Our dealers keep asking for a machine to cut the window, door and hatch openings in caravan side walls. I'd like you to design a six-axis arm that rides on a floor track and carries a routing spindle. The walls stand upright on both sides of the track, so it has to work to either side. We'd make about 300 a year. Dealers will hang other tools on it too, so give it a 120 kg payload, a reach of 2.4 m from its turning axis to the wrist, and a tool face to ISO 9409-1-125-6-M10.

The track needs at least 4 m of travel at 1 m/s and has to fit a 7 m bay. The floors are ordinary concrete, up to 5 mm out of level. The dealer must be able to lift the complete arm on or off the track in one go with a 2.5 t crane. The router is 3 kW at 18,000 rpm, its extraction hose is 60 mm, and the tool also needs switched compressed air. Openings should be true to 1 mm. There's wood, foam and aluminium dust everywhere. The control cabinet is a separate job: it runs on 400 V three-phase and stands at one end of the track. Safety is to ISO 10218-1. In particular, everything must hold still when the power goes, and someone must be able to free a trapped person by releasing one joint at a time.

It's a mid-priced machine, so cost matters, but not at the expense of a sagging arm. We have the usual machine-builder's shop with turning, milling, sheet metal, welding, assembly and paint, and regular suppliers for castings, forgings, mouldings, rubber, gears, springs, heat treatment, electronics and standard drives.

---

**What the joints have to hold**

The router itself asks little. 3 kW at 18,000 rpm is 1.6 Nm, or about 265 N at the edge of a 12 mm cutter. The 120 kg payload sizes the arm. I put its centre 250 mm beyond the tool face, which lies 200 mm from the wrist centre.

Reach comes from three lengths. The shoulder stands 188 mm ahead of the turning axis, the lower arm is 950 mm long, and the forearm runs 1,300 mm forward and 225 mm above the elbow. With the lower arm 70° forward that gives 188 + 893 + 1,319 = 2,400 mm.

In that position the payload and an upper arm of about 230 kg load axis 2 with 350 × 9.81 × 0.893 = 3,070 Nm. The lower arm and what hangs on it add some 1,000 Nm.

**Keeping weight off the elbow**

The obvious layout puts the forearm's motor and reducer at the elbow. They weigh about 81 kg and would add 710 Nm to axis 2. I put them at the shoulder instead, where they turn a 375 mm crank, and a parallel bar carries the motion up. The price is a limited fold. At 65° the bar's lever shrinks to 375 × cos 65° = 158 mm, so the 7,800 Nm peak puts 49 kN in the bar. Its middle has about 4,000 mm² and sees 12 MPa. Buffers meet the bar at 66°.

The crank's tail carries a counterweight of about 310 kg. Between an empty and a full tool face the forearm's moment changes by 120 × 9.81 × 1.75 = 2,060 Nm, so a fixed weight can at best leave half of that either way. I estimate at most 1,300 Nm on axis 3.

For axis 2 a second weight would ride along as mass on the track. Two spring cylinders beside the lower arm do it more lightly. Each holds two nested springs, together 18 N/mm. At 70° they are 277 mm shorter than free and pull 5.0 kN on a 280 mm lever, so the pair gives 2,800 Nm. The worst remainder comes in mid-swing, about 1,650 Nm by estimate.

Axes 1 to 3 each have a 20 Nm motor and a 185:1 cycloidal reducer: 3,700 Nm before losses, 3,100 rated, at 95°/s. On axis 1 a crossed-roller ring, 420 by 590 mm, carries the arm, so the hollow reducer passes only torque and the cables rise through its middle. To work to both sides, and to swing from one to the other either way round, I give axis 1 ±180°. A fixed stop would lose its own width, so a lug tips a 40 mm pin from one side of its pocket to the other and stops at about ±181°.

**Wrist**

Three motors behind the elbow with nested shafts would balance well, but the shafts would fill the bore that I need for wires. So motor 4 sits beside the elbow, motor 5 inside the forearm and motor 6 in the hand.

- Axis 4: two spur stages give 56:1 and 530 Nm rated.
- Axis 5: a bevel pair and two spur stages give 69.6:1 and 640 Nm. The last gear's teeth set its 1,200 Nm peak, which is 14.8 kN at 81 mm radius.
- Axis 6: a compact 89:1 reducer gives 240 Nm. 120 kg held 200 mm off its axis asks 235 Nm, so the supplier has to confirm the reducer's losses.

Play here shows directly in the cut. Axis 4 has ground gears on centres that are fixed by dowels. On axis 5 an eccentric hub and an eccentric bush set the spur meshes, and shims set the bevels.

The tool disc is held by eight M8 screws of class 12.9 on a 60 mm circle. At 28 kN each, friction carries 8 × 28 × 0.13 × 30 = 874 Nm against a 600 Nm peak. Two spring pins stand behind them in a collision.

**Track**

A ball screw fails on length. At 40 mm diameter and 5 m it whips near 190 rpm on plain end bearings, while 1 m/s on a 40 mm lead needs 1,500. I use a module 4 rack and a 20-tooth pinion behind a 10:1 gearbox, with the same 20 Nm motor. That is 5,000 N before losses, 4,500 rated. The 11 kN peak asks 440 Nm of a 450 Nm gearbox.

Four long blocks run on size 35 rails, 910 mm apart. The moving 2,315 kg put 5.7 kN on each. The arm's lean adds about 6 kN. The hardest stop is the 27 kN of a shock absorber at the track's end. With the centre of mass about 1 m above the blocks, and these 0.8 m apart along the track, it adds up to 27 × 1 / (2 × 0.8) = 17 kN. So I design for 30 kN against a 60 kN rating.

A full-speed run into the track's end brings 1.16 kJ, and the motor's 11 kN push adds 1.10 kJ over 100 mm. A rubber buffer of 100 by 150 mm would take about half of these 2.26 kJ. So each end has a hydraulic shock absorber with 100 mm of stroke, good for 3.4 kJ. It pushes back with about 27 kN, which bends the 20 mm end plate to an estimated 170 MPa.

The frame is welded box section. Welding pulls it out of true, so its rail seats go on 30 mm thick and are milled to 25 on the finished frame. Sixteen feet have M20 jacking bolts on steel pads, and gussets lead their load into the corners of the box.

**How the pieces are made**

At 300 a year, sand casting suits the large hollow links. Weldments would need many jigs, and die tools of this size wouldn't pay. Most are ductile iron; the elbow housing is aluminium, because each kilogram there costs axis 2 nearly 9 Nm. Castings get draft, cored rooms and 4 mm of stock on most machined faces. Most plates are cut by laser, pins and sleeves turned, and spur gears hobbed, case-hardened and ground. Motors, reducers, bearings, rails, rack, chains, valves and the spindle are bought.

**Lines that must bend and twist**

Floor cables run through a chain between the rails to the track motor, the valves and sockets on the base. The inner harness climbs through axis 1, the lower arm and the forearm tube; where its power wires must twist, they are loose and fine-stranded. At axis 5 the lines of motor 6 lie in a coil that opens and closes. The router's cable and an 8 mm air hose run outside, through a second chain round axis 1 and a free loop at the hand.

**Assembly and service**

The track is levelled and anchored first, then the carriage goes on. The arm is built complete with counterweight and balancers, lowered on two 12 mm guide pins and held by three M24 bolts. The wrist covers, valves, outer chain, router and cable hood follow in that order. Plugs let the grease of axes 1 to 3 and the oil of axis 4 be changed in place, and drilled marks show where the turn counters are set.

**Against the brief**

- Payload: met with the load's centre on axis 6 and up to 200 mm beyond the tool face: held sideways, 120 × 9.81 × 0.4 = 471 Nm and about 20 Nm for the hand load axis 4, rated 530 Nm. At 250 mm it asks 530 Nm plus the hand's own weight, just over that rating. If dealers' tools reach so far, which has to be asked, axis 4 needs a stronger motor.
- Reach: met, 2.4 m, only at axis 2's forward limit.
- Both sides: met, ±180°.
- Tool face: met, six M10 on 125 mm, an 80 mm recess and a 10 mm dowel.
- Travel and speed: met, 4.26 m between the shock absorbers and 1 m/s.
- Bay: met with the arm kept across the track. The track is 6.04 m long, and the drive motor stops 85 mm short of its end.
- Floor: levelling met, about 6 mm down and 10 mm up at each foot. The anchors' hold in ordinary concrete isn't shown; it has to be worked out from the arm's tipping moment.
- Lift: missed. The arm's estimated 1,825 kg suits the crane, but it has nothing to hang from. The shoulder frame must get seats for rated lifting eyes. Where they go has to be worked out from the arm's balance in its lifting pose, and the lift is then to be tested.
- Router, 60 mm hose stub, switched air, cabinet supply and position: met, at 3 kW, 18,000 rpm and 400 V. The extraction hose's path along the arm: missed. It needs swivelling holders; their places and the hose's slack have to be tried on all axes.
- Openings within 1 mm: to be tested with the router, which is far lighter than the full payload.
- No sagging arm: not shown at full load. With 120 kg at full fold and a plain crank rib, the crank's sideways give would let the tool sag an estimated 3.5 mm. The rib that takes the bar's pull is therefore 15 mm thicker from saddle to hub, which leaves 7 mm to the lower arm's hub. The remaining sag has to be worked out.
- Dust: the bearings are sealed and the wrist covers gasketed, but rails and rack lie open and need a cover or scrapers; to be tested.
- ISO 10218-1: the track and the six arm axes have brakes that hold without power, but the router alone would coast to a stop. So its inverter in the cabinet brakes it, fed by the spindle's own run-down once the 400 V is gone, and the fence gate stays locked until the cutter stands still. The gate's lock opens by hand, from inside at any time and from outside in an emergency, so that nobody is shut in or kept from the buttons. The six buttons on the base release one joint of the arm at a time, but only while they have 24 V, and none of them releases the track. The cabinet therefore carries a seventh button for the track's brake, whose wires end there, and a 1.2 Ah battery that feeds all seven when the mains fails. One brake draws 0.8 A, so half an hour of releasing takes 0.4 Ah. A joint released under load can drop, so a label by the buttons, not in the model yet, must say to prop the arm first. All this goes into the cabinet's order, and the whole is to be tested with the cabinet.
- 300 a year: the processes suit it. Price: not costed; castings and bought drives have to be quoted first.

Some weak spots remain. A full-speed overrun of axis 1 bends the stop pin, which is then renewed. Axes 4 and 6 have no mechanical stop, so only the control keeps their lines from overwinding; the cabinet's order must ask for safety-rated limits. Motor peaks exceed the reducers' nominal torques and rely on their short-time allowance, which the suppliers must confirm, or the peaks must come down. With axes 5 and 6 both near their ends the tool hose bends to an estimated 17 mm radius, so programs shouldn't dwell there, and the free loop must be made wider. With the arm straight down beside the base, the spindle can touch the outer chain; the program must keep it clear, and the control has to bar that zone.

The model below doesn't have the seats for lifting eyes, the holders for the extraction hose, the cover or scrapers for rails and rack, the label by the buttons or the wider loop at the hand. All of these hold up its release, and so do the open points above and the cabinet, until it has what I ask of it here.

design.py (build123d, millimetres) builds the pieces and their assembly, and ends with product, the parts list, where each made piece names the folder of its shop programs. Its other words: bodies: what moves as one, the first standing still; joins: how the copies of a body hold; joints: a tree, each at 0 in the pose drawn; stops: copies that meet at the end of a range; loops: pins that close a linkage; couples: gears, screws, belts and cables; followers: pushed along until they touch; springs: their two ends; order: each copy with the way it comes from, and how far; show: about six seconds of the product at work; stands: false if it is held, hung or bolted down; mounted: what a wall, door or bench holds; pushed: stays until it is moved on; yearly: how many are made in a year; spec: the ratings, loads, sizes and flows of such a product; drives: what moves each axis; tools: tool points with their payload; harnesses: wires and cables with their ends, holds and runs, cut to length; tolerances: datums, sizes and fits that matter, by piece. Part 1 of 6:

FILE: design.py
"""Six-axis parallel-link robot, 2.4 m and 120 kg, with a routing spindle on a floor track."""

import functools
import math
from bisect import bisect
from collections import namedtuple
from itertools import accumulate

from build123d import *


# ---------------------------------------------------------------- ways of giving sizes
WAYS = {"+X": (1, 0, 0), "-X": (-1, 0, 0), "+Y": (0, 1, 0), "-Y": (0, -1, 0), "+Z": (0, 0, 1), "-Z": (0, 0, -1)}
PITCH = {3: 0.5, 4: 0.7, 5: 0.8, 6: 1, 8: 1.25, 10: 1.5, 12: 1.75, 16: 2, 20: 2.5, 24: 3, 36: 2}
CLEARANCE = {3: 3.4, 4: 4.5, 5: 5.5, 6: 6.6, 8: 9, 10: 11, 12: 13.5, 16: 17.5, 20: 22, 24: 26}
CAP_HEAD = {3: 5.5, 4: 7, 5: 8.5, 6: 10, 8: 13, 10: 16, 12: 18, 16: 24, 20: 30}
SIDES = (("+Y", 1), ("-Y", -1))
DRAFT, STOCK, LEAD_IN = 1.2, 4, 0.5
PRESS, SNUG, SLIP = 0.04, 0.02, 0.06  # on diameter; snug: bearing rings and keyed hubs

# A machined feature, cut from the side that `way` points to. A spot gives the two other coordinates, in the order x, y, z.
# kind: drill, tap, tap through, ream, bore, seat (a fitting bore), spigot, slot, trough (a half-round seat), face, groove. core: the hole or boss in its middle.
Cut = namedtuple("Cut", "kind way top floor spots size core fine_pitch", defaults=(0, 0))
# Turned pieces rise from z = 0 in steps of (diameter, length, "ground" or a thread's pitch).
Round = namedtuple("Round", "outside inside cuts", defaults=((), ()))
# Bent strips start along +x: straight legs, the bends between them, plain or tapped holes as (leg, along, across, diameter), and the corner radius at each end.
Strip = namedtuple("Strip", "thick width radius legs bends holes taps ends", defaults=((), (), (0, 0)))
# Plates lie on z = 0. An outline is a belt round circles (x, y, r), anticlockwise; a negative r is a hollow corner.
Plate = namedtuple("Plate", "thick outline holes cuts edge", defaults=((), (), 0))
Bearing = namedtuple("Bearing", "bore outside width kind grams")
# A P-clip for a bundle of d: its screw stands at the spot, and it is turned about that screw.
Clip = namedtuple("Clip", "d way level spot turn")
Motor = namedtuple("Motor", "side length flange pilot holes screw shaft reach key end_screw")


class Teeth(namedtuple("Teeth", "module count shift start end thin", defaults=(None,))):
    @property
    def tip(self):
        return self.module * (self.count + 2 + 2 * self.shift)


class Screws(namedtuple("Screws", "way seat face spots m length")):
    """A set of cap screws: the heads bear at `seat`, the thread starts at `face`."""

    def holes(self, top=None, floor=None):
        return Cut("drill", self.way, self.seat if top is None else top, self.face if floor is None else floor, self.spots, CLEARANCE[self.m])

    def sinks(self, top):
        return Cut("bore", self.way, top, self.seat, self.spots, math.floor(CAP_HEAD[self.m] + 2))

    def threads(self, through=None):
        if through is not None:
            return Cut("tap through", self.way, self.face, through, self.spots, self.m)
        return Cut("tap", self.way, self.face, self.seat - sum(WAYS[self.way]) * (self.length + 2 * PITCH[self.m]), self.spots, self.m)


def polar(r, angle, centre=(0, 0)):
    return (centre[0] + r * math.cos(math.radians(angle)), centre[1] + r * math.sin(math.radians(angle)))


def circle_of(count, d, start=0, centre=(0, 0)):
    return [polar(d / 2, start + 360 * k / count, centre) for k in range(count)]


def corners(a, b, centre=(0, 0)):
    return [(centre[0] + i * a / 2, centre[1] + j * b / 2) for i, j in ((-1, -1), (1, -1), (1, 1), (-1, 1))]


def row(count, pitch, middle=0):
    return [middle + pitch * (k - (count - 1) / 2) for k in range(count)]


def oblong(u0, u1, v0, v1, r):
    return [(u0 + r, v0 + r, r), (u1 - r, v0 + r, r), (u1 - r, v1 - r, r), (u0 + r, v1 - r, r)]


def spanner_flats(across, top):
    return Cut("slot", "+Z", top, top - 14, [(x, 0) for x in row(2, across + 18)], (18, 48, 8))


def sync_mark(way, level, *spots):
    """A drilled dimple. Each axis has a pair, which stand in line at its zero: there the turn counters are set."""
    return Cut("drill", way, level + sum(WAYS[way]), level - 3 * sum(WAYS[way]), spots, 5)


def clip_threads(clips, rough=0):
    """The tapped holes for clips; on a casting, with a spot face."""
    return [cut for c in clips.values() for cut in [Cut("bore", c.way, c.level + rough * sum(WAYS[c.way]), c.level, [c.spot], max(48, 2 * c.d - 4))][:rough] + [Screws(c.way, c.level, c.level, [c.spot], 6, 8).threads()]]


CENTRE = [(0, 0)]

# ---------------------------------------------------------------- axes, links and pose
DECK_TOP = 350
SHOULDER = (188, 900)
LOWER_ARM, CRANK, TUBE_RISE, FOREARM, HAND = 950, 375, 225, 1300, 200
POSE = {1: -30, 2: 3, 3: 13.5, 4: 51, 5: 41, 6: -93}
LIMITS = {1: (-180, 180), 2: (-70, 70), 3: (-28, 105), 4: (-300, 300), 5: (-120, 120), 6: (-300, 300)}
FOLD = 65  # the controller keeps axes 2 and 3 within this of each other
OVERRUN, FOLD_CLEAR = 1, 70  # buffers touch this far past a limit, and the bar's ways are cut for this fold
DAMPER, LARGE_DAMPER = (50, 30, 10, 14), (63, 30, 10, 14)  # diameter, height, stud and its length
TRAVEL = (-2620, 1645)

# ---------------------------------------------------------------- bought drives and bearings
# Keys to DIN 6885 come with their shafts: width, and the back from the axis.
MAIN_MOTOR = Motor(side=165, length=230, flange=16, pilot=130, holes=132, screw=10, shaft=32, reach=50, key=(10, 19), end_screw=(10, 25))
ARM_MOTOR = Motor(side=125, length=280, flange=12, pilot=110, holes=102, screw=8, shaft=19, reach=40, key=None, end_screw=None)
HAND_MOTOR = Motor(side=80, length=115, flange=8, pilot=60, holes=64, screw=5, shaft=14, reach=25, key=(5, 9), end_screw=(5, 16))
PILOT_HIGH = 3
# A reducer's input gear goes on its motor first: it slides over the key, and a screw in the shaft's end draws it home. No force passes through a bearing
MAIN_HUB, HAND_HUB = ((motor.shaft + SNUG) / 2 for motor in (MAIN_MOTOR, HAND_MOTOR))  # bore radii
HUB_FLOOR = 5
REDUCER_BODY, REDUCER_FLANGE, REDUCER_RIM, CARRIER, CARRIER_PILOT = 320, 370, 290, 262, 100
CASE_SPOTS, CARRIER_SPOTS = circle_of(16, 345, 11.25), circle_of(12, 220, 15)
BEARINGS = {
    "Crank bearing": Bearing(80, 140, 40, "sealed spherical roller bearing BS2-2216-2RS", 2400),
    "Bar bearing": Bearing(40, 80, 28, "sealed spherical roller bearing BS2-2208-2RSK", 570),
    "Balancer bearing": Bearing(25, 52, 23, "sealed spherical roller bearing BS2-2205-2RS", 230),
    "Elbow bearing": Bearing(65, 100, 23, "taper roller bearing 32013 X", 630),
    "Tube front bearing": Bearing(130, 180, 32, "taper roller bearing 32926", 2400),
    "Tube rear bearing": Bearing(100, 140, 25, "taper roller bearing 32920", 1150),
    "Layshaft bearing": Bearing(20, 47, 14, "cylindrical roller bearing NJ 204", 112),
    "Bevel bearing": Bearing(20, 42, 12, "sealed deep groove ball bearing 6004", 69),
    "Tilt bearing": Bearing(100, 125, 13, "sealed thin section bearing 61820", 310)}

# ---------------------------------------------------------------- track
TRACK_LENGTH, TRACK_MIDDLE = 6000, -480
TRACK_ENDS = row(2, TRACK_LENGTH, TRACK_MIDDLE)
STATION = 840
STATIONS = row(8, STATION, TRACK_MIDDLE)
SOLE, BEAM, TIE = (180, 120, 6), (140, 100, 8), (80, 40, 6)  # box sections: width, height, wall
SOLE_X, BEAM_X, SEAT_X, RAIL_X = 445, 465, 465, 455
SOLE_Z = 21
SEAT, SEAT_STOCK = (TRACK_LENGTH / 3, 150, 25), 30  # welded on raw; both sides of the finished frame are then milled and drilled in one setting
SEAT_Z = SOLE_Z + SOLE[1] + BEAM[1]
RAIL_Z = SEAT_Z + SEAT[2]
TIE_LENGTH = 2 * SOLE_X - SOLE[0]
RAIL_WIDE, RAIL_HIGH, RAIL_WAIST, RAIL_PITCH = 34, 29, 25, 80  # profile rail, size 35
BLOCK, BLOCK_Y, BLOCK_POCKET = (138, 70, 55), (-450, 350), 1
RACK_BACK, RACK_LINE, RACK_HIGH, RACK_SCREW_X, RACK_PITCH = 417, 382, 39, 403, 125
TRACK_PINION = Teeth(4, 20, 0, 0, 38, thin=0.06)
TRACK_DRIVE = (RACK_LINE - TRACK_PINION.module * TRACK_PINION.count / 2, 470)
RAIL_SCREWS = Screws("+Z", SEAT[2] + 17, SEAT[2], [(x, RAIL_X - SEAT_X) for x in row(25, RAIL_PITCH)], 8, 30)
RACK_SCREWS = Screws("+Z", SEAT[2] + 30, SEAT[2], [(x, RACK_SCREW_X - SEAT_X) for x in row(16, RACK_PITCH)], 8, 45)
RIDGE_TOP, RIDGE_SIDES = SEAT[2] + 4, (RACK_BACK - SEAT_X, RAIL_X - RAIL_WIDE / 2 - SEAT_X)  # the shoulders of the rack and of the master rail
RAIL_SEAT_CUTS = [Cut("face", "+Z", SEAT_STOCK, SEAT[2], CENTRE, (SEAT[0] + 2, SEAT[1] + 2)), RAIL_SCREWS.threads(0)]
RACK_SEAT_CUTS = [RAIL_SEAT_CUTS[0]._replace(floor=RIDGE_TOP), RAIL_SCREWS.threads(0), RACK_SCREWS.threads(0), sync_mark("+Z", RIDGE_TOP, (120, sum(RIDGE_SIDES) / 2)),
                  *[Cut("slot", "+Z", RIDGE_TOP, SEAT[2], [(0, (side + edge) / 2)], (SEAT[0] + 44, abs(side - edge), 10)) for side, edge in zip(RIDGE_SIDES, row(2, SEAT[1] + 4))]]
FOOT_Z, JACK_SPOT, ANCHOR_SPOT = 33, (45, -28), (45, 28)
FEET = [STATIONS[0] + 25, *STATIONS[1:-1], STATIONS[-1] - 25]  # the end feet leave room for the end plates' welds
FOOT_PLATE = Plate(20, oblong(0, 80, -75, 75, 3), cuts=[Cut("tap through", "+Z", 20, 0, [JACK_SPOT], 20), Cut("drill", "+Z", 20, 0, [ANCHOR_SPOT], 17.5)])
# Two gussets on each foot lead its moment into the sole's corners, so that the side wall isn't bent
FOOT_GUSSET, GUSSET_PITCH = Plate(15, [(10, 2, 2), (74, 2, 2), (74, 8, 2), (8, 74, 2), (2, 74, 2), (2, 10, 2)]), 125
FLOOR_PAD = Plate(15, oblong(-10, 100, -85, 55, 5), [(*ANCHOR_SPOT, 20)])  # spreads the levelling bolt's load over the concrete
BUFFER_Z, BUFFER_SEAT_R = 273, 52  # the buffers stand level with the ribs that meet them, just under the deck
# Hydraulic, for 1.16 kJ at full speed and 1.10 kJ from the motor's push. Thread: diameter, pitch and depth in the end plate
BUFFER_LONG, BUFFER_STROKE, BUFFER_HEAD, BUFFER_THREAD = 330, 100, 15, (64, 2, 18)
EARTH_SCREW = Screws("+Z", 22, 20, [(-50, 75)], 8, 16)
EARTH_WASHER = (8.4, 15, 0.8)  # under the lug; its teeth bite through the paint
END_PLATE = Plate(20, [(-515, 40, 10), (-325, 40, 10), (-305, 110, -10), (-105, 110, -10), (-85, 40, 10), (515, 40, 10), (515, 290, 10),
                       (70, 310, -10), (0, BUFFER_Z, BUFFER_SEAT_R), (-70, 310, -10), (-515, 290, 10)],
                  cuts=[Cut("tap through", "+Z", 20, 0, [(0, BUFFER_Z)], BUFFER_THREAD[0], fine_pitch=BUFFER_THREAD[1]), EARTH_SCREW.threads(0)])
END_FLAG = Plate(10, oblong(-15, 15, -40, 40, 3))
SWITCH_SPOT = (-520, 0)
CHAIN_X, CHAIN_WIDE, CHAIN_LINK, CHAIN_PITCH, CHAIN_BEND = -205, 175, 42, 56, 100
CHAIN_FIXED, CHAIN_LOOP, CHAIN_MOVING = STATIONS[1] - 2, 570, -360
LANES = {"tool": (-58, 16), "signal": (-32, 12), "wrist": (-6, 16), "power": (24, 23), "drive": (56, 16)}  # place across the chain, and bundle
TRAY_Z = SOLE_Z + TIE[1]
TRAY_SPOTS = [(u, y) for u in (9, 201) for y in row(2, STATION - 36)]
CHAIN_SPOTS = [(u, TRAY_SPOTS[0][1]) for u in row(2, 80, 105)]
CHAIN_TRAY = Strip(2, STATION - 2, 2, (70, 210, 70), (90, 90), [(1, u, y, 6.6) for u, y in TRAY_SPOTS + CHAIN_SPOTS])
CHAIN_Z = TRAY_Z + CHAIN_TRAY.thick + CHAIN_LINK / 2
TRAY_EDGE = CHAIN_X - CHAIN_TRAY.legs[1] / 2
TIE_CUTS = [Cut("tap through", "+Z", TIE[1] / 2, TIE[1] / 2 - TIE[2], [(TRAY_EDGE + u, y - math.copysign(STATION / 2, y)) for u, y in TRAY_SPOTS + CHAIN_SPOTS], 6)]

# ---------------------------------------------------------------- carriage
DECK_THICK, DECK_HALF = 30, (555, 550)
RIB_Y, TOP_RIB_X = (-530, 525), -128  # the far rib stops short of the chain, and a rib on top bridges the gap
DRIVE_LANE = 90
DECK_RIB = Plate(20, oblong(-372, 372, -80, 0, 2))
CABLE_RIB = Plate(DECK_RIB.thick, oblong(-100, 372, -80, 0, 2), [(DRIVE_LANE, -36, 32)])
FOOT_CIRCLE = 960
BASE_BOLTS = circle_of(3, FOOT_CIRCLE)
GUIDE_PINS = circle_of(3, 1036)[1:]
BLOCK_SPOTS = [(x, y) for x in (-RAIL_X, RAIL_X) for y in BLOCK_Y]
BLOCK_SCREWS = Screws("+Z", BLOCK_POCKET + 20, BLOCK_POCKET, [p for spot in BLOCK_SPOTS for p in corners(50, 72, spot)], 8, 30)
GEARBOX_AXIS, GEARBOX_FACE, GEARBOX_PILOT, GEARBOX_KEY = 88, 110, 100, (12, 23)
GEARBOX_SLOT = GEARBOX_PILOT + 0.2  # the gearbox slides toward the rack to set the mesh
PINION_Z = RAIL_Z + 2 - DECK_TOP
PINION_SCREW = Screws("-Z", PINION_Z - 4, PINION_Z + 1, CENTRE, 12, 30)
GEARBOX_SCREWS = Screws("+Z", DECK_THICK + 18, DECK_THICK, corners(110, 110, TRACK_DRIVE), 10, 40)
TURN_R, TURN_WIDE, TURN_BEND, TURN_ROOF, TURN_LANE = 545, 128, 200, 27, (0, 16)  # the chain round axis 1
TURN_FIXED, TURN_LOOP, TURN_MOVING = 93, -22, 90  # degrees on the base, on the base and on the frame
# Out of its bend the cambered upper run arches over, leans in toward the frame, and comes down to its bracket.
TURN_RISE, TURN_CAMBER, TURN_DIP, TURN_SAG, TURN_SWAY, TURN_BANK = 150, 550, 10, 1100, 22, 25
BASKET_RADII, BASKET_LEVEL, BASKET_ROD, BASKET_ARC = row(3, 60, TURN_R), 230, 12, (-105, 100)
BASKET_POSTS, POST_TOE = [TURN_FIXED - 60 * k for k in range(4)], 473
BASKET_POST = Strip(6, 36, 6, (36, 200, 183), (90, 90), [(0, 15, 0, 9), (2, 21, 0, 16)], [(2, u, 0, 6) for u in row(2, 80, TURN_R - POST_TOE + 36)])
BASKET_END = Plate(6, oblong(BASKET_RADII[0] - 12, BASKET_RADII[-1] + 12, -12, 12, 3))
TURN_Z = BASKET_LEVEL + (BASKET_ROD + CHAIN_LINK) / 2
POST_SCREWS = Screws("+Z", DECK_THICK + BASKET_POST.thick, DECK_THICK, [polar(POST_TOE - 15, a) for a in BASKET_POSTS], 8, 20)
CHAIN_DRIVER = Plate(15, oblong(-60, 60, -17, 17, 5), cuts=[Cut("drill", "+Z", 15, 0, [(x, 0) for x in row(2, 80)], 6.6)])
DRIVER_Y = CHAIN_MOVING + 20
DRIVER_SCREWS = Screws("+Z", 18, -CHAIN_DRIVER.thick, [(x, DRIVER_Y) for x in row(2, 80, CHAIN_X)], 6, 40)
SWITCH_SCREWS = Screws("-Z", -20, 0, [(SWITCH_SPOT[0], y) for y in row(2, 60, SWITCH_SPOT[1])], 5, 30)
POINTER_X = SEAT_X + sum(RIDGE_SIDES) / 2
POINTER_GAP = 2.5  # to the rack and to the rail, between which it runs
SYNC_POINTER = Strip(5, RIDGE_SIDES[1] - RIDGE_SIDES[0] - 2 * POINTER_GAP, 5, (68, 36), (90,), [(0, 14, 0, 6.6)])
# The floor cables cross the rail in two channels under the deck, clipped on both sides of it, and a guard lies between them and the rail
CHANNEL_DEEP, CROSSING = 12, (-417, -493)
DECK_CHANNELS = [Cut("slot", "-Z", 0, CHANNEL_DEEP, [(-465, y)], (210, wide, 10)) for y, wide in ((-140, 186), (140, 50))]
CABLE_GUARD, GUARD_Y = Strip(2, 56, 2, (22, 13, 396, 13, 22), (90, -90, -90, 90), [(0, 10, 0, 6.6), (4, 12, 0, 6.6)]), -262
GUARD_SCREWS = Screws("-Z", -CABLE_GUARD.thick, 0, [(-RAIL_X, GUARD_Y + y) for y in (10, 442)], 6, 10)
DECK_CLIPS = {
    **{f"{lane} {k}": Clip(LANES[lane][1], "-Z", CHANNEL_DEEP, (x, y), 90) for lane, y, first in (("power", -220, 1), ("wrist", -155, 1), ("signal", -95, 1), ("tool", 130, 3))
       for k, x in enumerate(CROSSING, first)},
    **{f"tool {k}": Clip(16, "-Z", 0, (-336, y), 0) for k, y in enumerate((-330, -20), 1)},
    "drive 1": Clip(16, "-Z", 0, (17, -330), 0), "drive 2": Clip(16, "-Z", 0, (DRIVE_LANE + 17, 150), 0)}
DECK = Plate(DECK_THICK, oblong(-DECK_HALF[0], DECK_HALF[0], -DECK_HALF[1], DECK_HALF[1], 10), cuts=[
    DRIVER_SCREWS.sinks(DECK_THICK), DRIVER_SCREWS.holes(floor=0), SWITCH_SCREWS.threads(), *DECK_CHANNELS, GUARD_SCREWS.threads(),
    Cut("slot", "-Z", 0, BLOCK_POCKET, BLOCK_SPOTS, (80, 130, 10)), BLOCK_SCREWS.sinks(DECK_THICK), BLOCK_SCREWS.holes(floor=0), POST_SCREWS.threads(),
    Cut("slot", "+Z", DECK_THICK, 0, [TRACK_DRIVE], (GEARBOX_SLOT + 2, GEARBOX_SLOT, GEARBOX_SLOT / 2)), GEARBOX_SCREWS.threads(0),
    Cut("tap through", "+Z", DECK_THICK, 0, BASE_BOLTS, 24), Cut("ream", "+Z", DECK_THICK, 15, GUIDE_PINS, 12), *clip_threads(DECK_CLIPS),
    Cut("tap", "-Y", -DECK_HALF[1], 14 - DECK_HALF[1], [(POINTER_X, DECK_THICK - 14)], 6)])

# ---------------------------------------------------------------- base and axis 1
BASE_R, BASE_TOP, BASE_WALL, FOOT_TOP, DISC_Z, SHIM = 415, 300, 19, 112, 225, 0.5
WELL_FLOOR = DISC_Z - SHIM
WELL_R, WELL_WALL = 180, 18  # the well in which the reducer hangs; its wall carries the torque of axis 1
SLEW = (420, 505, 590, 45)  # crossed-roller ring: bore, raceway, outside, width
SPIGOT_PLAY = 0.4  # on diameter, half of it at the shoulder: the large spigots centre on their reducer before the screws are tightened
PLATE_Z, FRAME_Z = BASE_TOP + 3 + SLEW[3], 370
MOTOR_1, POST_REACH = (115, 0), 54
PANEL_X, PANEL_Z = -488, 185
PANEL_OPENING, PANEL_RIM = oblong(-152, 152, PANEL_Z - 87, PANEL_Z + 87, 18), (-514, 12)  # a raised rim round the connector plate: its face and width
RING_SCREWS = Screws("+Z", BASE_TOP + 30, BASE_TOP, circle_of(24, 555, 7.5), 12, 50)
FRAME_SCREWS = Screws("-Z", BASE_TOP + 20, FRAME_Z, circle_of(24, 460), 12, 70)
DISC_SCREWS = Screws("+Z", DISC_Z + 10, WELL_FLOOR, circle_of(12, 305), 12, 30)
PANEL_SCREWS = Screws("-X", PANEL_X - 3, PANEL_X, corners(270, 140, (0, PANEL_Z)), 6, 12)
PANEL_EARTH = Screws("-X", PANEL_X - 5, PANEL_X, [(135, PANEL_Z)], 8, 16)
# The reducer of axis 1 is a closed grease room. One hose leads to it from a fill plug in the frame's neck, another from it to the base's drain plug
FILL_ANGLE, DRAIN_ANGLE, PORT_R, FITTING_LONG = 135, -73, 70, 22
FILL, DRAIN = (Rot(0, 0, angle) for angle in (FILL_ANGLE, DRAIN_ANGLE))
FILL_PORT, DRAIN_PORT = (polar(PORT_R, angle) for angle in (FILL_ANGLE, DRAIN_ANGLE))
DRAIN_CUT = Cut("tap through", "+X", BASE_R - 0.6, BASE_R - BASE_WALL - 2, [(0, 25)], 12)
# The stop of axis 1: a lug on the turntable tips a sleeved pin over in a pocket of the base, against whose side it lies just past half a turn each way.
# The sleeve takes a slow overrun. At full speed the pin bends over the pocket's rim, which takes 3 kJ, and is then renewed
STOP_ANGLE, STOP_R, STOP_PIVOT, STOP_SWING, STOP_RIM = 85, 347, 200, 23, 298
STOP_D, STOP_HEEL, STOP_LONG, STOP_SLEEVE, POCKET_WIDE = 40, 22, 200, (52, 60), 42
STOP_PLACE = Rot(0, 0, STOP_ANGLE)
STOP_PIN = Round([(STOP_D, STOP_HEEL + STOP_LONG)], cuts=[Cut("ream", "+X", STOP_D / 2, -STOP_D / 2, [(0, STOP_HEEL)], 16)])
STOP_PAD = oblong(STOP_R - 41, STOP_R + 41, -100, 100, 16)
PIVOT_SEAT, PIVOT_LONG = 310, 100
STOP_CUTS = [Cut("ream", "+X", PIVOT_SEAT + PIVOT_LONG, PIVOT_SEAT + 0.5, [(0, STOP_PIVOT)], 16), Cut("tap through", "+X", PIVOT_SEAT, PIVOT_SEAT - 18, [(0, STOP_PIVOT)], 12)]
VALVE_FOOT, VALVE_TURN, VALVE_SLOPE = (-418, -172), 110, 55  # the valves stand on a steep wedge on the connector box, just under the counterweight's path
VALVE_SCREWS = Screws("+Z", BASE_TOP + 6, BASE_TOP, [polar(y, VALVE_TURN + 90, polar(12, VALVE_TURN, VALVE_FOOT)) for y in row(2, 80)], 6, 16)
BASE_CUTS = [
    Cut("face", "-Z", -STOCK, 0, CENTRE, (1200, 1200)), Cut("ream", "-Z", 0, 15.5, GUIDE_PINS, 12.05),
    Cut("seat", "+Z", BASE_TOP + STOCK, BASE_TOP, CENTRE, SLEW[2] + SPIGOT_PLAY, 354), Cut("seat", "+Z", WELL_FLOOR + STOCK, WELL_FLOOR, CENTRE, 340, 258),
    Cut("bore", "+Z", FOOT_TOP + STOCK, FOOT_TOP, BASE_BOLTS, 54, 26), RING_SCREWS.threads(BASE_TOP - 28), DISC_SCREWS.threads(WELL_FLOOR - 25),
    Cut("drill", "+Z", BASE_TOP, BASE_TOP - 28, FRAME_SCREWS.spots, 22), VALVE_SCREWS.threads(), PANEL_SCREWS.threads(), PANEL_EARTH.threads(),
    sync_mark("+Z", 292, (325, 0))]
# The slewing ring alone sets the height of axis 1. The disc is faced on both sides, and its shim is chosen to the measured gap within 0.02
DISC_SHIM = Plate(SHIM, [(0, 0, 169)], [*[(*p, 14) for p in DISC_SCREWS.spots], (0, 0, 262)])
COUPLING_DISC = Plate(20, [(0, 0, 170 - SPIGOT_PLAY / 2)], cuts=[
    Cut("tap through", "+Z", 20, 0, [DRAIN_PORT], 12),
    Cut("bore", "+Z", 20, 10, DISC_SCREWS.spots, 20), Cut("drill", "+Z", 10, 0, DISC_SCREWS.spots, 13.5), Cut("drill", "+Z", 20, 0, CARRIER_SPOTS, 17.5),
    Cut("seat", "+Z", 20, 0, CENTRE, 60), Cut("tap through", "+Z", 20, 0, [(POST_REACH, 0)], 6), Cut("spigot", "+Z", 20, 0, CENTRE, 346, 340 - SPIGOT_PLAY)])
# A land under the gearbox plate centres it in the slewing ring, and the reducer in it. The carrier's screws are tightened last, where the two bearings have put it.
LAND, CENTRE_SEAL = 3, (62, 80, 10)  # the seal runs on the cable tube
PLATE_THICK = FRAME_Z - PLATE_Z + LAND
GEARBOX_PLATE = Plate(PLATE_THICK, [(0, 0, 250 - SPIGOT_PLAY / 2)], cuts=[
    Cut("bore", "+Z", PLATE_THICK, 0, CENTRE, 64), Cut("spigot", "+Z", PLATE_THICK, 0, CENTRE, 506, 500 - SPIGOT_PLAY), Cut("seat", "+Z", PLATE_THICK, 0, [MOTOR_1], MAIN_MOTOR.pilot),
    Cut("seat", "+Z", PLATE_THICK, PLATE_THICK - CENTRE_SEAL[2], CENTRE, CENTRE_SEAL[1], 60), Cut("tap through", "+Z", PLATE_THICK, 0, [FILL_PORT], 12),
    Cut("seat", "-Z", 0, LAND, CENTRE, REDUCER_FLANGE + SLIP / 2, 60), Cut("spigot", "-Z", 0, LAND, CENTRE, 510, SLEW[0] - SLIP),
    Cut("tap through", "+Z", PLATE_THICK, 0, [(0, POST_REACH)], 6), Cut("tap through", "+Z", PLATE_THICK, 0, corners(MAIN_MOTOR.holes, MAIN_MOTOR.holes, MOTOR_1), 10),
    Cut("tap through", "+Z", PLATE_THICK, 0, CASE_SPOTS[1:-1], 12), Cut("drill", "+Z", PLATE_THICK, 0, FRAME_SCREWS.spots, 13.5)])
CABLE_TUBE = Round([(60 + 2 * PRESS, 20), (CENTRE_SEAL[0], 124, "ground")], [(54, 144)])
CABLE_POST = Strip(3, 20, 3, (47, 130), (90,), [(0, 10, 0, 6.6)])
PANEL_SOCKETS = {"power": (-78, 16, 40), "wrist": (0, 16, 40), "signal": (70, 16, 25)}
BUTTONS = [(x, -38) for x in row(6, 36)]  # brake release, axes 1 to 6
CONNECTOR_PLATE = Plate(3, oblong(-147, 147, -82, 82, 14), [*PANEL_SOCKETS.values(), *[(*p, 16.2) for p in BUTTONS], (PANEL_EARTH.spots[0][0], 0, 9), *[(*p, 6.6) for p in corners(270, 140)]])
ISLAND = (4, 122, -64, 64)
VALVE_SPOTS = corners(104, 114, (63, 0))
VALVE_PORTS = {"tool": (104, -36), "pilot": (104, 0), "supply": (104, 36), "feed out": (68, -36), "feed in": (68, 0), "valves": (68, 36)}  # under the island, through the bracket
VALVE_BRACKET = Strip(6, 132, 6, (26, 126), (VALVE_SLOPE,), [*[(0, 12, y, 6.6) for y in row(2, 80)], *[(1, *p, 18 if p[0] > 80 else 26) for p in VALVE_PORTS.values()]],
                      [(1, *p, 6) for p in VALVE_SPOTS], ends=(4, 4))
REGULATOR, REGULATOR_SPOT = (40, 88, 30), (132, 46)  # the body of two regulators on a common supply
REGULATOR_PORTS = {"supply": 30, "pilot": 6, "air": -18}
REGULATOR_SCREWS = Screws("+Z", REGULATOR[2], 0, [(x, 0) for x in row(2, 28)], 4, 35)
VALVE_GUSSET = Plate(6, [(12, 3, 3), (150, 3, 3), (150, 156, 5), (132, 156, 5), (12, 24, 3)],
                     cuts=[Cut("tap through", "+Z", 6, 0, [(REGULATOR_SPOT[0] + x, REGULATOR_SPOT[1]) for x, _ in REGULATOR_SCREWS.spots], REGULATOR_SCREWS.m)])

# ---------------------------------------------------------------- shoulder frame, axes 2 and 3
TURNTABLE_R, CHEEK_R, CHEEK_IN, CHEEK_OUT, FRAME_WALL, FRAME_DECK = 318, 222, 195, 290, 18, 625
HUB_FACE, REDUCER_SEAT, SOCKET_Y, MOTOR_FACE = 185, 235, 260, 330
NECK_R, NECK_BORE, NECK_BLEND = 234, 214, 25
FILL_CUT = Cut("tap through", "+X", NECK_R, NECK_BORE - 1, [(0, 470)], 12)
LUG_PLACE, STOP_LUG_Z, STOP_LUG_R = Rot(0, 0, STOP_ANGLE - 180), 380, 16
STOP_LUG = [(300, 45), (375, 33)]  # from axis 1, and half its width there
BALANCER_Y, LOWER_PIN, UPPER_PIN, EAR_FACE, FORK_FACE = 290, 280, 870, 250, 162
EAR_SPOT = (SHOULDER[0], SHOULDER[1] + LOWER_PIN)
FRAME_SIDE = [(-104, 548, 34), (280, 554, 40), (323, 572, 34), (417, 730, -60), (*SHOULDER, CHEEK_R), (-106, 745, 34)]
FRAME_EAR = [(SHOULDER[0] - 72, 1075, 30), (SHOULDER[0] + 72, 1075, 30), (*EAR_SPOT, 48)]
BOARD_SPOT, GLAND_SPOTS = (-66, 665), [(62, 700), (112, 672)]
LID_SEAM, LID_GLAND, LID_NOTCH = 85, (150, 118), (288, -30)  # the gland plate stays on the frame; the cover beside it slides in last
BOARD_SCREWS = Screws("-Y", -CHEEK_OUT - 3, -CHEEK_OUT, corners(50, 184, BOARD_SPOT), 5, 10)
GLAND_PLATE_SCREWS = Screws("+Z", FRAME_DECK + 3, FRAME_DECK, [(-40, 100), (5, 167), (245, 167), (288, 100)], 6, 12)
LID_SCREWS, NOTCH_SCREW = (GLAND_PLATE_SCREWS._replace(spots=spots) for spots in ([(-40, -110), (-40, 60)], [LID_NOTCH]))
# A block between the cheeks carries the buffers of axis 2: the arm's front meets two on its top, the hub's heel one on its back
DAMPER_BLOCK, ARM_DAMPER_Z, HEEL_DAMPER = (300, 355, -114, 62), 747, (-79, 704)
ARM_DAMPERS, CRANK_DAMPERS, CRANK_DAMPER_Z = [(329, y) for y in row(2, 64)], [(-78, y) for y in row(2, 322)], FRAME_DECK + 4
CHAIN_FOOT = (0, TURN_Z + 2 * TURN_BEND + TURN_ROOF - 70)
# A spring blade stands on edge on the frame's front and carries the middle of the chain's upper run, so that no more than 1 m of it is ever free.
# It is a pack of thin leaves under a clamp plate, and ends under the chain's inner half. The rolling bend brushes it aside with some 17 N, and it springs back under the run
BLADE_LEAVES, BLADE_HOLES = 4, (12, 36)
CHAIN_BLADE = Strip(0.3, 60, 1.5, (46, 170), (90,), [(0, u, 0, 8) for u in BLADE_HOLES], ends=(3, 14))
BLADE_CLAMP = Plate(3, oblong(0, CHAIN_BLADE.legs[0] - 1, *row(2, CHAIN_BLADE.width), 3), [(u, 0, CLEARANCE[6]) for u in BLADE_HOLES])
BLADE_PACK = BLADE_LEAVES * CHAIN_BLADE.thick
BLADE_SEAT, BLADE_Y = Pos(FRAME_SIDE[2][0] + FRAME_SIDE[2][2], 0, TURN_Z + 2 * TURN_BEND - (CHAIN_LINK + CHAIN_BLADE.width) / 2 - 3) * Rot(0, 0, DRAFT), 125
BLADE_SCREWS = Screws("+X", BLADE_PACK + BLADE_CLAMP.thick, 0, [(BLADE_Y - u, 0) for u in BLADE_HOLES], 6, 12)
FRAME_CLIPS = {"cheek": Clip(39, "+Y", CHEEK_OUT - 1, (-30, 820), -15),
               "lead": Clip(10, "-Y", 1 - CHEEK_OUT, (238, 662), -30)}  # it keeps the lead of motor 3 on the cheek, inside the path of the chain
CHAIN_SCREWS = Screws("+Y", CHEEK_OUT + 10, CHEEK_OUT, [(x, CHAIN_FOOT[1] + 40) for x in row(2, 44, CHAIN_FOOT[0])], 8, 25)
FRAME_CUTS = [
    Cut("seat", "-Z", FRAME_Z - STOCK, FRAME_Z, CENTRE, 500, 426), FRAME_SCREWS.threads(),
    *[cut for way, s in SIDES for cut in (
        Cut("bore", way, s * CHEEK_OUT, s * (REDUCER_SEAT + STOCK), [SHOULDER], REDUCER_FLANGE + 8, REDUCER_FLANGE),
        Cut("bore", way, s * (REDUCER_SEAT + STOCK), s * REDUCER_SEAT, [SHOULDER], REDUCER_FLANGE + 8, REDUCER_BODY - 10),
        Cut("seat", way, s * REDUCER_SEAT, s * (CHEEK_IN - 1), [SHOULDER], REDUCER_BODY + SPIGOT_PLAY / 2, REDUCER_BODY - 8),
        Cut("tap", way, s * REDUCER_SEAT, s * (REDUCER_SEAT - 23), [(SHOULDER[0] + u, SHOULDER[1] + v) for u, v in CASE_SPOTS], 12),
        Cut("bore", way, s * (EAR_FACE + 3), s * EAR_FACE, [EAR_SPOT], 50), Cut("tap through", way, s * EAR_FACE, s * CHEEK_IN, [EAR_SPOT], 24),
        Cut("bore", way, s * CHEEK_OUT, s * (CHEEK_OUT - 2), GLAND_SPOTS, 38),
        *[Cut("tap through", way, s * (CHEEK_OUT - 2), s * (CHEEK_OUT - FRAME_WALL), [spot], m, fine_pitch=1.5) for spot, m in zip(GLAND_SPOTS[::-s], (25, 16))])],
    sync_mark("+X", SHOULDER[0] + CHEEK_R - 4, *[(s * (CHEEK_IN + 10), SHOULDER[1]) for _, s in SIDES]),
    *[screws.threads(FRAME_DECK - 16) for screws in (GLAND_PLATE_SCREWS, LID_SCREWS, NOTCH_SCREW)],
    BOARD_SCREWS.threads(), CHAIN_SCREWS.threads(CHEEK_OUT - FRAME_WALL), *clip_threads(FRAME_CLIPS, 1),
    Cut("tap", "+Z", ARM_DAMPER_Z, ARM_DAMPER_Z - 18, ARM_DAMPERS, 10), Cut("tap through", "+Z", CRANK_DAMPER_Z, FRAME_DECK - 16, CRANK_DAMPERS, 10),
    Cut("tap", "-X", DAMPER_BLOCK[0], DAMPER_BLOCK[0] + 18, [HEEL_DAMPER], 10)]
GLAND_PLATE = Plate(3, oblong(-48, 296, LID_SEAM + 1, 178, 12), [(*LID_GLAND, 40.5), *[(*p, 6.6) for p in GLAND_PLATE_SCREWS.spots]])
FRAME_COVER = Plate(3, [(-8, -126, 40), (284, -154, 12), (294, LID_NOTCH[1] - 5.3, 2), (*LID_NOTCH, -3.3), (294, LID_NOTCH[1] + 5.3, 2), (284, LID_SEAM - 12, 12), (-36, LID_SEAM - 12, 12)],
                    [(*p, 6.6) for p in LID_SCREWS.spots])
BOARD, BOARD_HOLES, STANDOFF = (50, 156, 1.6), corners(40, 146), 8
CELL_PEGS = [(x, -30) for x in row(2, 17)]
BOARD_COVER = Plate(3, oblong(-38, 38, -100, 100, 4), [(*p, 5.5) for p in corners(50, 184)], [Cut("tap through", "+Z", 3, 0, BOARD_HOLES, 3)])
SOCKET_HIGH, SOCKET_FLANGE = MOTOR_FACE - SOCKET_Y, 16
SOCKET_SCREWS = Screws("+Z", SOCKET_FLANGE, 0, CASE_SPOTS, 12, 60)
CARRIER_SCREWS = Screws("+Z", 84, 0, CARRIER_SPOTS, 16, 110)
SOCKET_PLUGS = [(101, 40), (0, -101)]  # the reducer is filled and drained here
SOCKET_CUTS = [
    Cut("face", "-Z", -STOCK, 0, CENTRE, (400, 400)), Cut("seat", "-Z", 0, 10, CENTRE, REDUCER_RIM + SLIP / 2, REDUCER_RIM - 10), Cut("tap through", "+Z", SOCKET_HIGH, 46, SOCKET_PLUGS, 12),
    Cut("face", "+Z", SOCKET_HIGH + STOCK, SOCKET_HIGH, CENTRE, (400, 400)), Cut("seat", "+Z", SOCKET_HIGH, 44, CENTRE, MAIN_MOTOR.pilot, 122),
    SOCKET_SCREWS.sinks(SOCKET_FLANGE + 3), SOCKET_SCREWS.holes(), Cut("tap through", "+Z", SOCKET_HIGH, 46, corners(MAIN_MOTOR.holes, MAIN_MOTOR.holes), 10)]

# ---------------------------------------------------------------- lower arm, crank, counterweight and bar
HUB_R, ARM_HALF, FORK_IN, ARM_WALL = 170, 118, 108, 14
CRANK_BOSS_R, CRANK_BOSS_END = 90, -14  # a closed boss inside the hub holds both crank bearings
ARM_ROWS = [(40, -125, 150, -108, 108, 5), (130, -100, 166, -112, 112, 5), (220, -78, 168, -114, 114, 5), (400, -67, 150, -116, 116, 5),
            (560, -67, 130, -140, 140, 5), (720, -68, 106, -160, 160, 6), (850, -68, 84, -160, 160, 6), (LOWER_ARM, -68, 68, -156, 156, 6)]
ARM_BRIDGES, ARM_FINGERS, FINGER, TIE_OFFSET = [(45, 250), (50, 600)], (60, 0), 12, 28  # cast bars for the harness ties
# Folded either way, one eye of the parallel bar meets a buffer on the arm's back
BAR_EYE, BAR_Y, FOLD_PIN = 60, -5, polar(CRANK, 180 - FOLD - OVERRUN)
FOLD_DAMPERS, FOLD_SEAT = [(BAR_Y, round(z)) for z in (FOLD_PIN[1], LOWER_ARM - FOLD_PIN[1])], round(FOLD_PIN[0]) + BAR_EYE + LARGE_DAMPER[1]
# The heel on the hub, as it stands when it meets its buffer
HEEL_FACE, HEEL_Y, HEEL_PLACE = DAMPER_BLOCK[0] - LARGE_DAMPER[1] - SHOULDER[0], row(2, 66, HEEL_DAMPER[0]), Rot(0, OVERRUN - LIMITS[2][0], 0)
HEEL = [(-70, -140, 10), (40, -232, 10), (HEEL_FACE - 9, -224, 10), (HEEL_FACE - 9, -130, 10)]
ELBOW_SEAT = 122
ARM_CLIPS = {"fork top": Clip(39, "+Z", LOWER_ARM + 70, (0, 125), -127)}
LOWER_ARM_CUTS = [
    *clip_threads(ARM_CLIPS), Cut("slot", "+X", HUB_R + STOCK, HUB_R - 3, [(-10, 0)], (60, 76, 10)),  # the flat where the gate was
    Cut("face", "+Y", HUB_FACE + STOCK, HUB_FACE, CENTRE, (360, 360)), Cut("seat", "+Y", HUB_FACE, HUB_FACE - 8, CENTRE, CARRIER_PILOT), sync_mark("+X", HUB_R - 3, (172, 0)),
    Cut("tap through", "+Y", HUB_FACE, 150, CARRIER_SPOTS, 16), Cut("seat", "-Y", -ARM_HALF, -30, CENTRE, 140 - SNUG, 120),
    Cut("bore", "-X", FOLD_SEAT - 8, FOLD_SEAT, FOLD_DAMPERS, LARGE_DAMPER[0] + 1), Cut("tap", "-X", FOLD_SEAT, FOLD_SEAT + 18, FOLD_DAMPERS, 10),
    *[cut for way, s in SIDES for cut in (
        Cut("bore", way, s * (FORK_FACE + STOCK), s * FORK_FACE, [(0, LOWER_ARM)], 116, 82), Cut("bore", way, s * (FORK_FACE + STOCK), s * FORK_FACE, [(0, UPPER_PIN)], 50),
        Cut("seat", way, s * FORK_FACE, s * ELBOW_SEAT, [(0, LOWER_ARM)], 100 - SNUG, 82), Cut("seat", way, s * ELBOW_SEAT, s * (FORK_IN - 1), [(0, LOWER_ARM)], 90, 82),
        Cut("tap through", way, s * FORK_FACE, s * FORK_IN, [(0, UPPER_PIN)], 24))]]
RIB_IN, RIB_OUT, RIB_HALF, CRANK_TAIL, TAIL_SLOPE, TAIL_THICK = 141, 181, 76, 560, 45, 28
# Each rib is flat inside and crowned outside, and thins to its tip: x, lower and upper edge, height of the crown over the rib's widest line, fullness.
RIB_ROWS = [(-632, 67, 83, 5, 2.2), (-605, 40, 84, 12, 2.2), (-555, -10, 83, 22, 2.2), (-505, -60, 81, 31, 2.3), (-465, -92, 80, 34, 2.4), (-415, -RIB_HALF, 79, 35, 2.6),
            (-330, -RIB_HALF, 79, 35, 2.8), (-270, -78, 81, 34, 3), (-210, -90, 90, 32, 3.4), (-150, -112, 112, 30, 4), (-50, -146, 146, 29, 4)]
# The near rib alone leads the bar's pull to the hub, and is bent sideways by it. From the saddle to the hub it swells on its inner side, toward the lower arm
RIB_SWELL, SWELL_X = 15, (-415, -150)
RIB_LIP, CRANK_HUB_R, CRANK_FLAT = 8, 162, 160  # the flat, where the gate is cut off, bears the mark of axis 3
# Two horns rise from the saddles, up the tail plate and over the weight. Turned on its back, the weight is laid into them to be screwed on.
HORN, HORN_Y = [(-420, -24, 14), (-426, 10, -18), (-478, 34, 20), (-640, 110, 30), (-716, 150, 11), (-668, 78, -38), (-520, -12, 14)], (46, 102)
LUG_IN, LUG_OUT, BAR_PIN, CLAMP_PITCH = 36, 76, 35, 62
CLAMP_Y, CLAMP_OPEN, BAR_SEAT = (LUG_IN + LUG_OUT) / 2, 1, BAR_PIN + SNUG  # the caps stand open, so that they squeeze the shaft into its half-round seats
WEIGHT_SCREWS = Screws("+Z", TAIL_THICK, 0, corners(64, 242, (8, 0)), 20, 60)

CRANK_CUTS = [
    Cut("face", "-Y", -HUB_FACE - STOCK, -HUB_FACE, CENTRE, (340, 340)), Cut("seat", "-Y", -HUB_FACE, 8 - HUB_FACE, CENTRE, CARRIER_PILOT, 40),
    Cut("tap through", "-Y", -HUB_FACE, RIB_SWELL - RIB_IN, CARRIER_SPOTS, 16), Cut("spigot", "+Y", -30, -116, CENTRE, 112, 80 + SNUG),
    Cut("slot", "-Y", -RIB_OUT, 2 - RIB_IN, [(CRANK_FLAT + 11, 0)], (22, 80, 10)),
    Cut("slot", "+Z", STOCK, 0, [(-CRANK, 0)], (116, 200, 11)), Cut("slot", "+Z", 0, -18, [(-CRANK, y) for y in row(2, 2 * LUG_OUT + 22)], (44, 22, 10)),
    Cut("trough", "+Z", 0, -BAR_SEAT / 2, [(-CRANK, 0)], (BAR_SEAT, 2 * LUG_OUT + 22)),
    Cut("tap", "+Z", 0, -33, corners(CLAMP_PITCH, 2 * CLAMP_Y, (-CRANK, 0)), 12), sync_mark("+X", CRANK_FLAT, (-166, 0))]
TAIL_CUTS = [Cut("slot", "-Z", -STOCK - 1, 0, CENTRE, (260, 400, 11)), Cut("drill", "-Z", 0, TAIL_THICK, WEIGHT_SCREWS.spots, 22)]
WEIGHT_HALF, WEIGHT_BULGE = 392, 116
WEIGHT_SEAT, WEIGHT_CUTS = oblong(-125, 125, -188, 188, 12), [WEIGHT_SCREWS.threads()]
BAR_HALF, BAR_WAY = 24, (42, 74)  # the room it needs: from its middle, and across
BAR_ROWS = [(30, -46, 46, -20, 20, 4), (110, -42, 42, -28, 28, 4), (260, -37, 37, -31, 31, 4), (LOWER_ARM / 2, -35, 35, -31, 31, 4),
            (LOWER_ARM - 260, -37, 37, -31, 31, 4), (LOWER_ARM - 110, -42, 42, -28, 28, 4), (LOWER_ARM - 30, -46, 46, -20, 20, 4)]
BAR_ENDS = [(0, 0), (0, LOWER_ARM)]
BAR_RACE = BEARINGS["Bar bearing"].width / 2
BAR_CUTS = [Cut("seat", "+Y", BAR_HALF, -BAR_RACE, BAR_ENDS, 80 - SNUG, 70), Cut("groove", "+Y", BAR_RACE + 2.65, BAR_RACE, BAR_ENDS, 83.5, 80)]
BAR_SHAFT = Round([(BAR_PIN, 2 * LUG_OUT)])
BAR_RING, SLEEVE_ENDS = Round([(48, 12)], [(BAR_PIN + 0.2, 12)]), (-18, 28)
BAR_CLAMP = (92, LUG_OUT - LUG_IN, 40)
CLAMP_SCREWS = Screws("+Z", BAR_CLAMP[2], 0, [(x, 0) for x in row(2, CLAMP_PITCH)], 12, 70)
BAR_CLAMP_CUTS = [CLAMP_SCREWS.holes(), Cut("trough", "-Z", -CLAMP_OPEN, BAR_SEAT / 2 - CLAMP_OPEN, CENTRE, (BAR_SEAT, BAR_CLAMP[1] + 24))]
INNER_SLEEVE = Round([(94, 6)], [(80.2, 6)])
OUTER_SLEEVE = Round([(139.8, 6)], [(126, 6)])

# ---------------------------------------------------------------- balancers
BALANCER_D, BALANCER_BORE, BALANCER_LONG, EAR_DROP, EYE_NECK, EYE_R, EYE_THICK = 190, 178, 465, 42, 62, 38, 35
# Two nested springs of opposite hand share the load: 18 N/mm together. Their ends are ground, and at 70 degrees they are 56 short of solid
SPRING_WIRE = dict(grade="oil-tempered chrome-silicon wire 54SiCr6, 1620 MPa", shot_peened=True)
SPRING, INNER_SPRING = (dict(wire=wire, outer=outer, active_coils=coils, free_length=475) for wire, outer, coils in ((14, 172, 8), (10.5, 135, 11.5)))
SPRING_SPIGOT = (112, 6)
ROD_LONG, PISTON_WEB, PISTON_HIGH = 423, 16, 38
EYE_RACE = BEARINGS["Balancer bearing"].width / 2
EYE_LIP = EYE_THICK / 2 - EYE_RACE
EYE_CUTS = [Cut("seat", "+Z", EYE_THICK, EYE_LIP, CENTRE, 52 - SNUG), Cut("bore", "+Z", EYE_LIP, 0, CENTRE, 46), Cut("groove", "+Z", EYE_THICK - EYE_LIP + 2.15, EYE_THICK - EYE_LIP, CENTRE, 55, 52)]
BALANCER_EAR = Plate(EYE_THICK, [(-58, 2 - EAR_DROP, 2), (58, 2 - EAR_DROP, 2), (0, 0, EYE_R)], cuts=EYE_CUTS)
BALANCER_EYE = Plate(EYE_THICK, [(0, 0, EYE_R), (17, EYE_NECK - 3, 3), (-17, EYE_NECK - 3, 3)], cuts=[*EYE_CUTS, Cut("tap", "+Y", EYE_NECK, EYE_NECK - 23, [(0, EYE_THICK / 2)], 16)])
BALANCER_HEAD = (188, 42)  # a seam runs round the tube below it
BALANCER_TUBE = Round([(BALANCER_D, BALANCER_LONG - BALANCER_HEAD[1] - 4), (185, 4), BALANCER_HEAD],
                      [(181, 2), (180, 18, 2), (181, 6), (BALANCER_BORE, BALANCER_LONG - 26)])
BALANCER_LID = Round([(BALANCER_BORE - 0.4, 2), (BALANCER_HEAD[0], 12), (160, 8)])
BALANCER_CAP = Round([(BALANCER_D, 8), (176, 4), (180, 14, 2), (SPRING_SPIGOT[0], 16)], [(90, 11), (40, 5), (36, 26)])
BALANCER_ROD = Round([(16, 16, 2), (13, 4), (29.9, ROD_LONG, "ground"), (20, 12), (16, 4), (20, 22, 2.5)])
GUIDE_BAND = (BALANCER_BORE - 5, BALANCER_BORE - 0.1, 9.7)
# The piston is a cup with the rod's nut sunk in it, which leaves the tube's length to the springs. Six holes let the air pass
BALANCER_PISTON = Round([(70, PISTON_WEB), SPRING_SPIGOT, (BALANCER_BORE - 1, 3), (GUIDE_BAND[0], 10), (BALANCER_BORE - 1, 3)], [(20.2, PISTON_WEB), (46, PISTON_HIGH - PISTON_WEB)],
                        [Cut("drill", "+Z", PISTON_HIGH, PISTON_WEB, circle_of(6, 92), 12)])
PISTON_SEAT = PISTON_WEB + SPRING_SPIGOT[1]


def balancer_pin(face, collar, flats):
    steps = [(24, 34, 3), (19, 6), (collar, BALANCER_Y - EYE_RACE - 7 - face), (31, 7), (25 + SNUG, 2 * EYE_RACE, "ground"), (22, 3), (25, 10, 1.5)]
    ends = list(accumulate(step[1] for step in steps))
    return Round(steps, cuts=[spanner_flats(flats, ends[2]), Cut("drill", "+Z", ends[-1], ends[-1] - 5, CENTRE, 8)])


LOWER_BALANCER_PIN, UPPER_BALANCER_PIN = balancer_pin(EAR_FACE, 44, 36), balancer_pin(FORK_FACE, 48, 41)
BALANCER_WASHER = Round([(32, 3)], [(25.2, 3)])

# ---------------------------------------------------------------- elbow and axis 4
BARREL_R, BARREL_NOSE, KEEL_FACE = 108, 146, 102
MOTOR_4_SEAT, CASE_FLOOR, CASE_RIM, CASE_WALL, COVER_THICK = -155, -177, -252, 14, 20
PINION_4, WHEEL_4 = Teeth(2, 13, 0.3, 14, 35), Teeth(2, 87, -0.3, 4, 22)
LAY_4, FINAL_4 = Teeth(2, 14, 0.3, 52, 85), Teeth(2, 118, -0.3, 0, 27)
LAY_ANGLE, MOTOR_4_ANGLE = 194, 212
# Axis 4 runs on fixed centres, bored in one setting with the cover's dowels. In axis 5 two eccentrics set the spur meshes in, until MESH_PLAY is left
BACKLASH, MESH_PLAY = 0.025, 0.03
SET_IN = (2 * BACKLASH - MESH_PLAY) / (2 * math.tan(math.radians(20)))
BUSH_D, BUSH_FLANGE, BUSH_DEEP, BUSH_LONG, BUSH_THROW, BUSH_SLOTS = 58, 82, 11, 14, 2, circle_of(4, 69.5)
ECCENTRIC_BUSH = Round([(BUSH_D - SNUG, BUSH_DEEP), (BUSH_FLANGE, BUSH_LONG - BUSH_DEEP)], [(40, BUSH_LONG)], [  # two slots for its screws, two for the pin spanner
    Cut("seat", "+Z", BUSH_LONG, -0.5, [(-BUSH_THROW, 0)], 47 - SNUG, 36),
    Cut("slot", "+Z", BUSH_LONG, BUSH_DEEP - 0.5, BUSH_SLOTS[::2], (6, 18, 3)), Cut("slot", "+Z", BUSH_LONG, BUSH_DEEP - 0.5, BUSH_SLOTS[1::2], (18, 6, 3))])


def bush_seat(way, top, flange, spot, screw_angle):
    """The recess, seat and two threads for an eccentric bush whose flange lies at the level `flange`."""
    out = sum(WAYS[way])
    return [Cut("bore", way, top, flange, [spot], BUSH_FLANGE + 2), Cut("seat", way, flange, flange - out * (BUSH_DEEP + 0.4), [spot], BUSH_D),
            Cut("tap", way, flange, flange - out * 10, circle_of(2, 2 * BUSH_SLOTS[0][0], screw_angle, spot), 5)]


TUBE_SPOT = (0, TUBE_RISE)
LAY_SPOT = polar(LAY_4.module * (LAY_4.count + FINAL_4.count) / 2, LAY_ANGLE, TUBE_SPOT)
LAY_SEAT = BEARINGS["Layshaft bearing"].outside - PRESS
LAY_FLOAT, LAY_END = 0.4, 6  # the layshaft floats between the ribs of its two bearings: the cover's outer ring sits this much deeper than the shaft's end
MOTOR_4 = polar(PINION_4.module * (PINION_4.count + WHEEL_4.count) / 2, MOTOR_4_ANGLE, LAY_SPOT)
GEAR_CASE = [(*TUBE_SPOT, 138), (*LAY_SPOT, 107), (*MOTOR_4, 76), (0, 88, 32)]
CASE_SCREWS = Screws("-X", CASE_RIM - COVER_THICK + 7, CASE_RIM, [polar(r - CASE_WALL / 2, a, (y, z)) for (y, z, r), angles in zip(GEAR_CASE, ((-35, 10, 55, 100), (115, 145), (180, 255), (270,))) for a in angles], 6, 25)
CASE_PINS = [polar(r - CASE_WALL / 2, a, (y, z)) for (y, z, r), a in zip(GEAR_CASE[::2], (32, 217))]
HOOD_X = CASE_RIM - COVER_THICK
HOOD_ROWS = [(3, -128, 80, 62, 330), (58, -122, 74, 65, 240), (134, -108, 62, 69, 148)]  # depth, then y and z from and to
HOOD_SCREWS = Screws("-X", HOOD_X - 8, HOOD_X, [(-141, 262), (-141, 120), (93, 262), (93, 170)], 6, 16)
HOOD_CUTS = [HOOD_SCREWS.sinks(HOOD_SCREWS.seat - 2), HOOD_SCREWS.holes()]
LUG_X = -CRANK
KEEL_BRIDGE = (-125, 52)
ELBOW_CLIPS = {"case": Clip(13, "-Z", 66, (-166, -206), 90), "barrel": Clip(16, "+Y", BARREL_R, (108, TUBE_RISE), 115)}
SEALING_CAP, CAP_FACE = (32, 7), -150  # it closes the bore through which an anvil backs the layshaft's front inner ring
HOOD_POST = (0, TUBE_RISE - 60)
OIL_PLUGS = [(-175, 265), (MOTOR_4[0], MOTOR_4[1] - 48)]
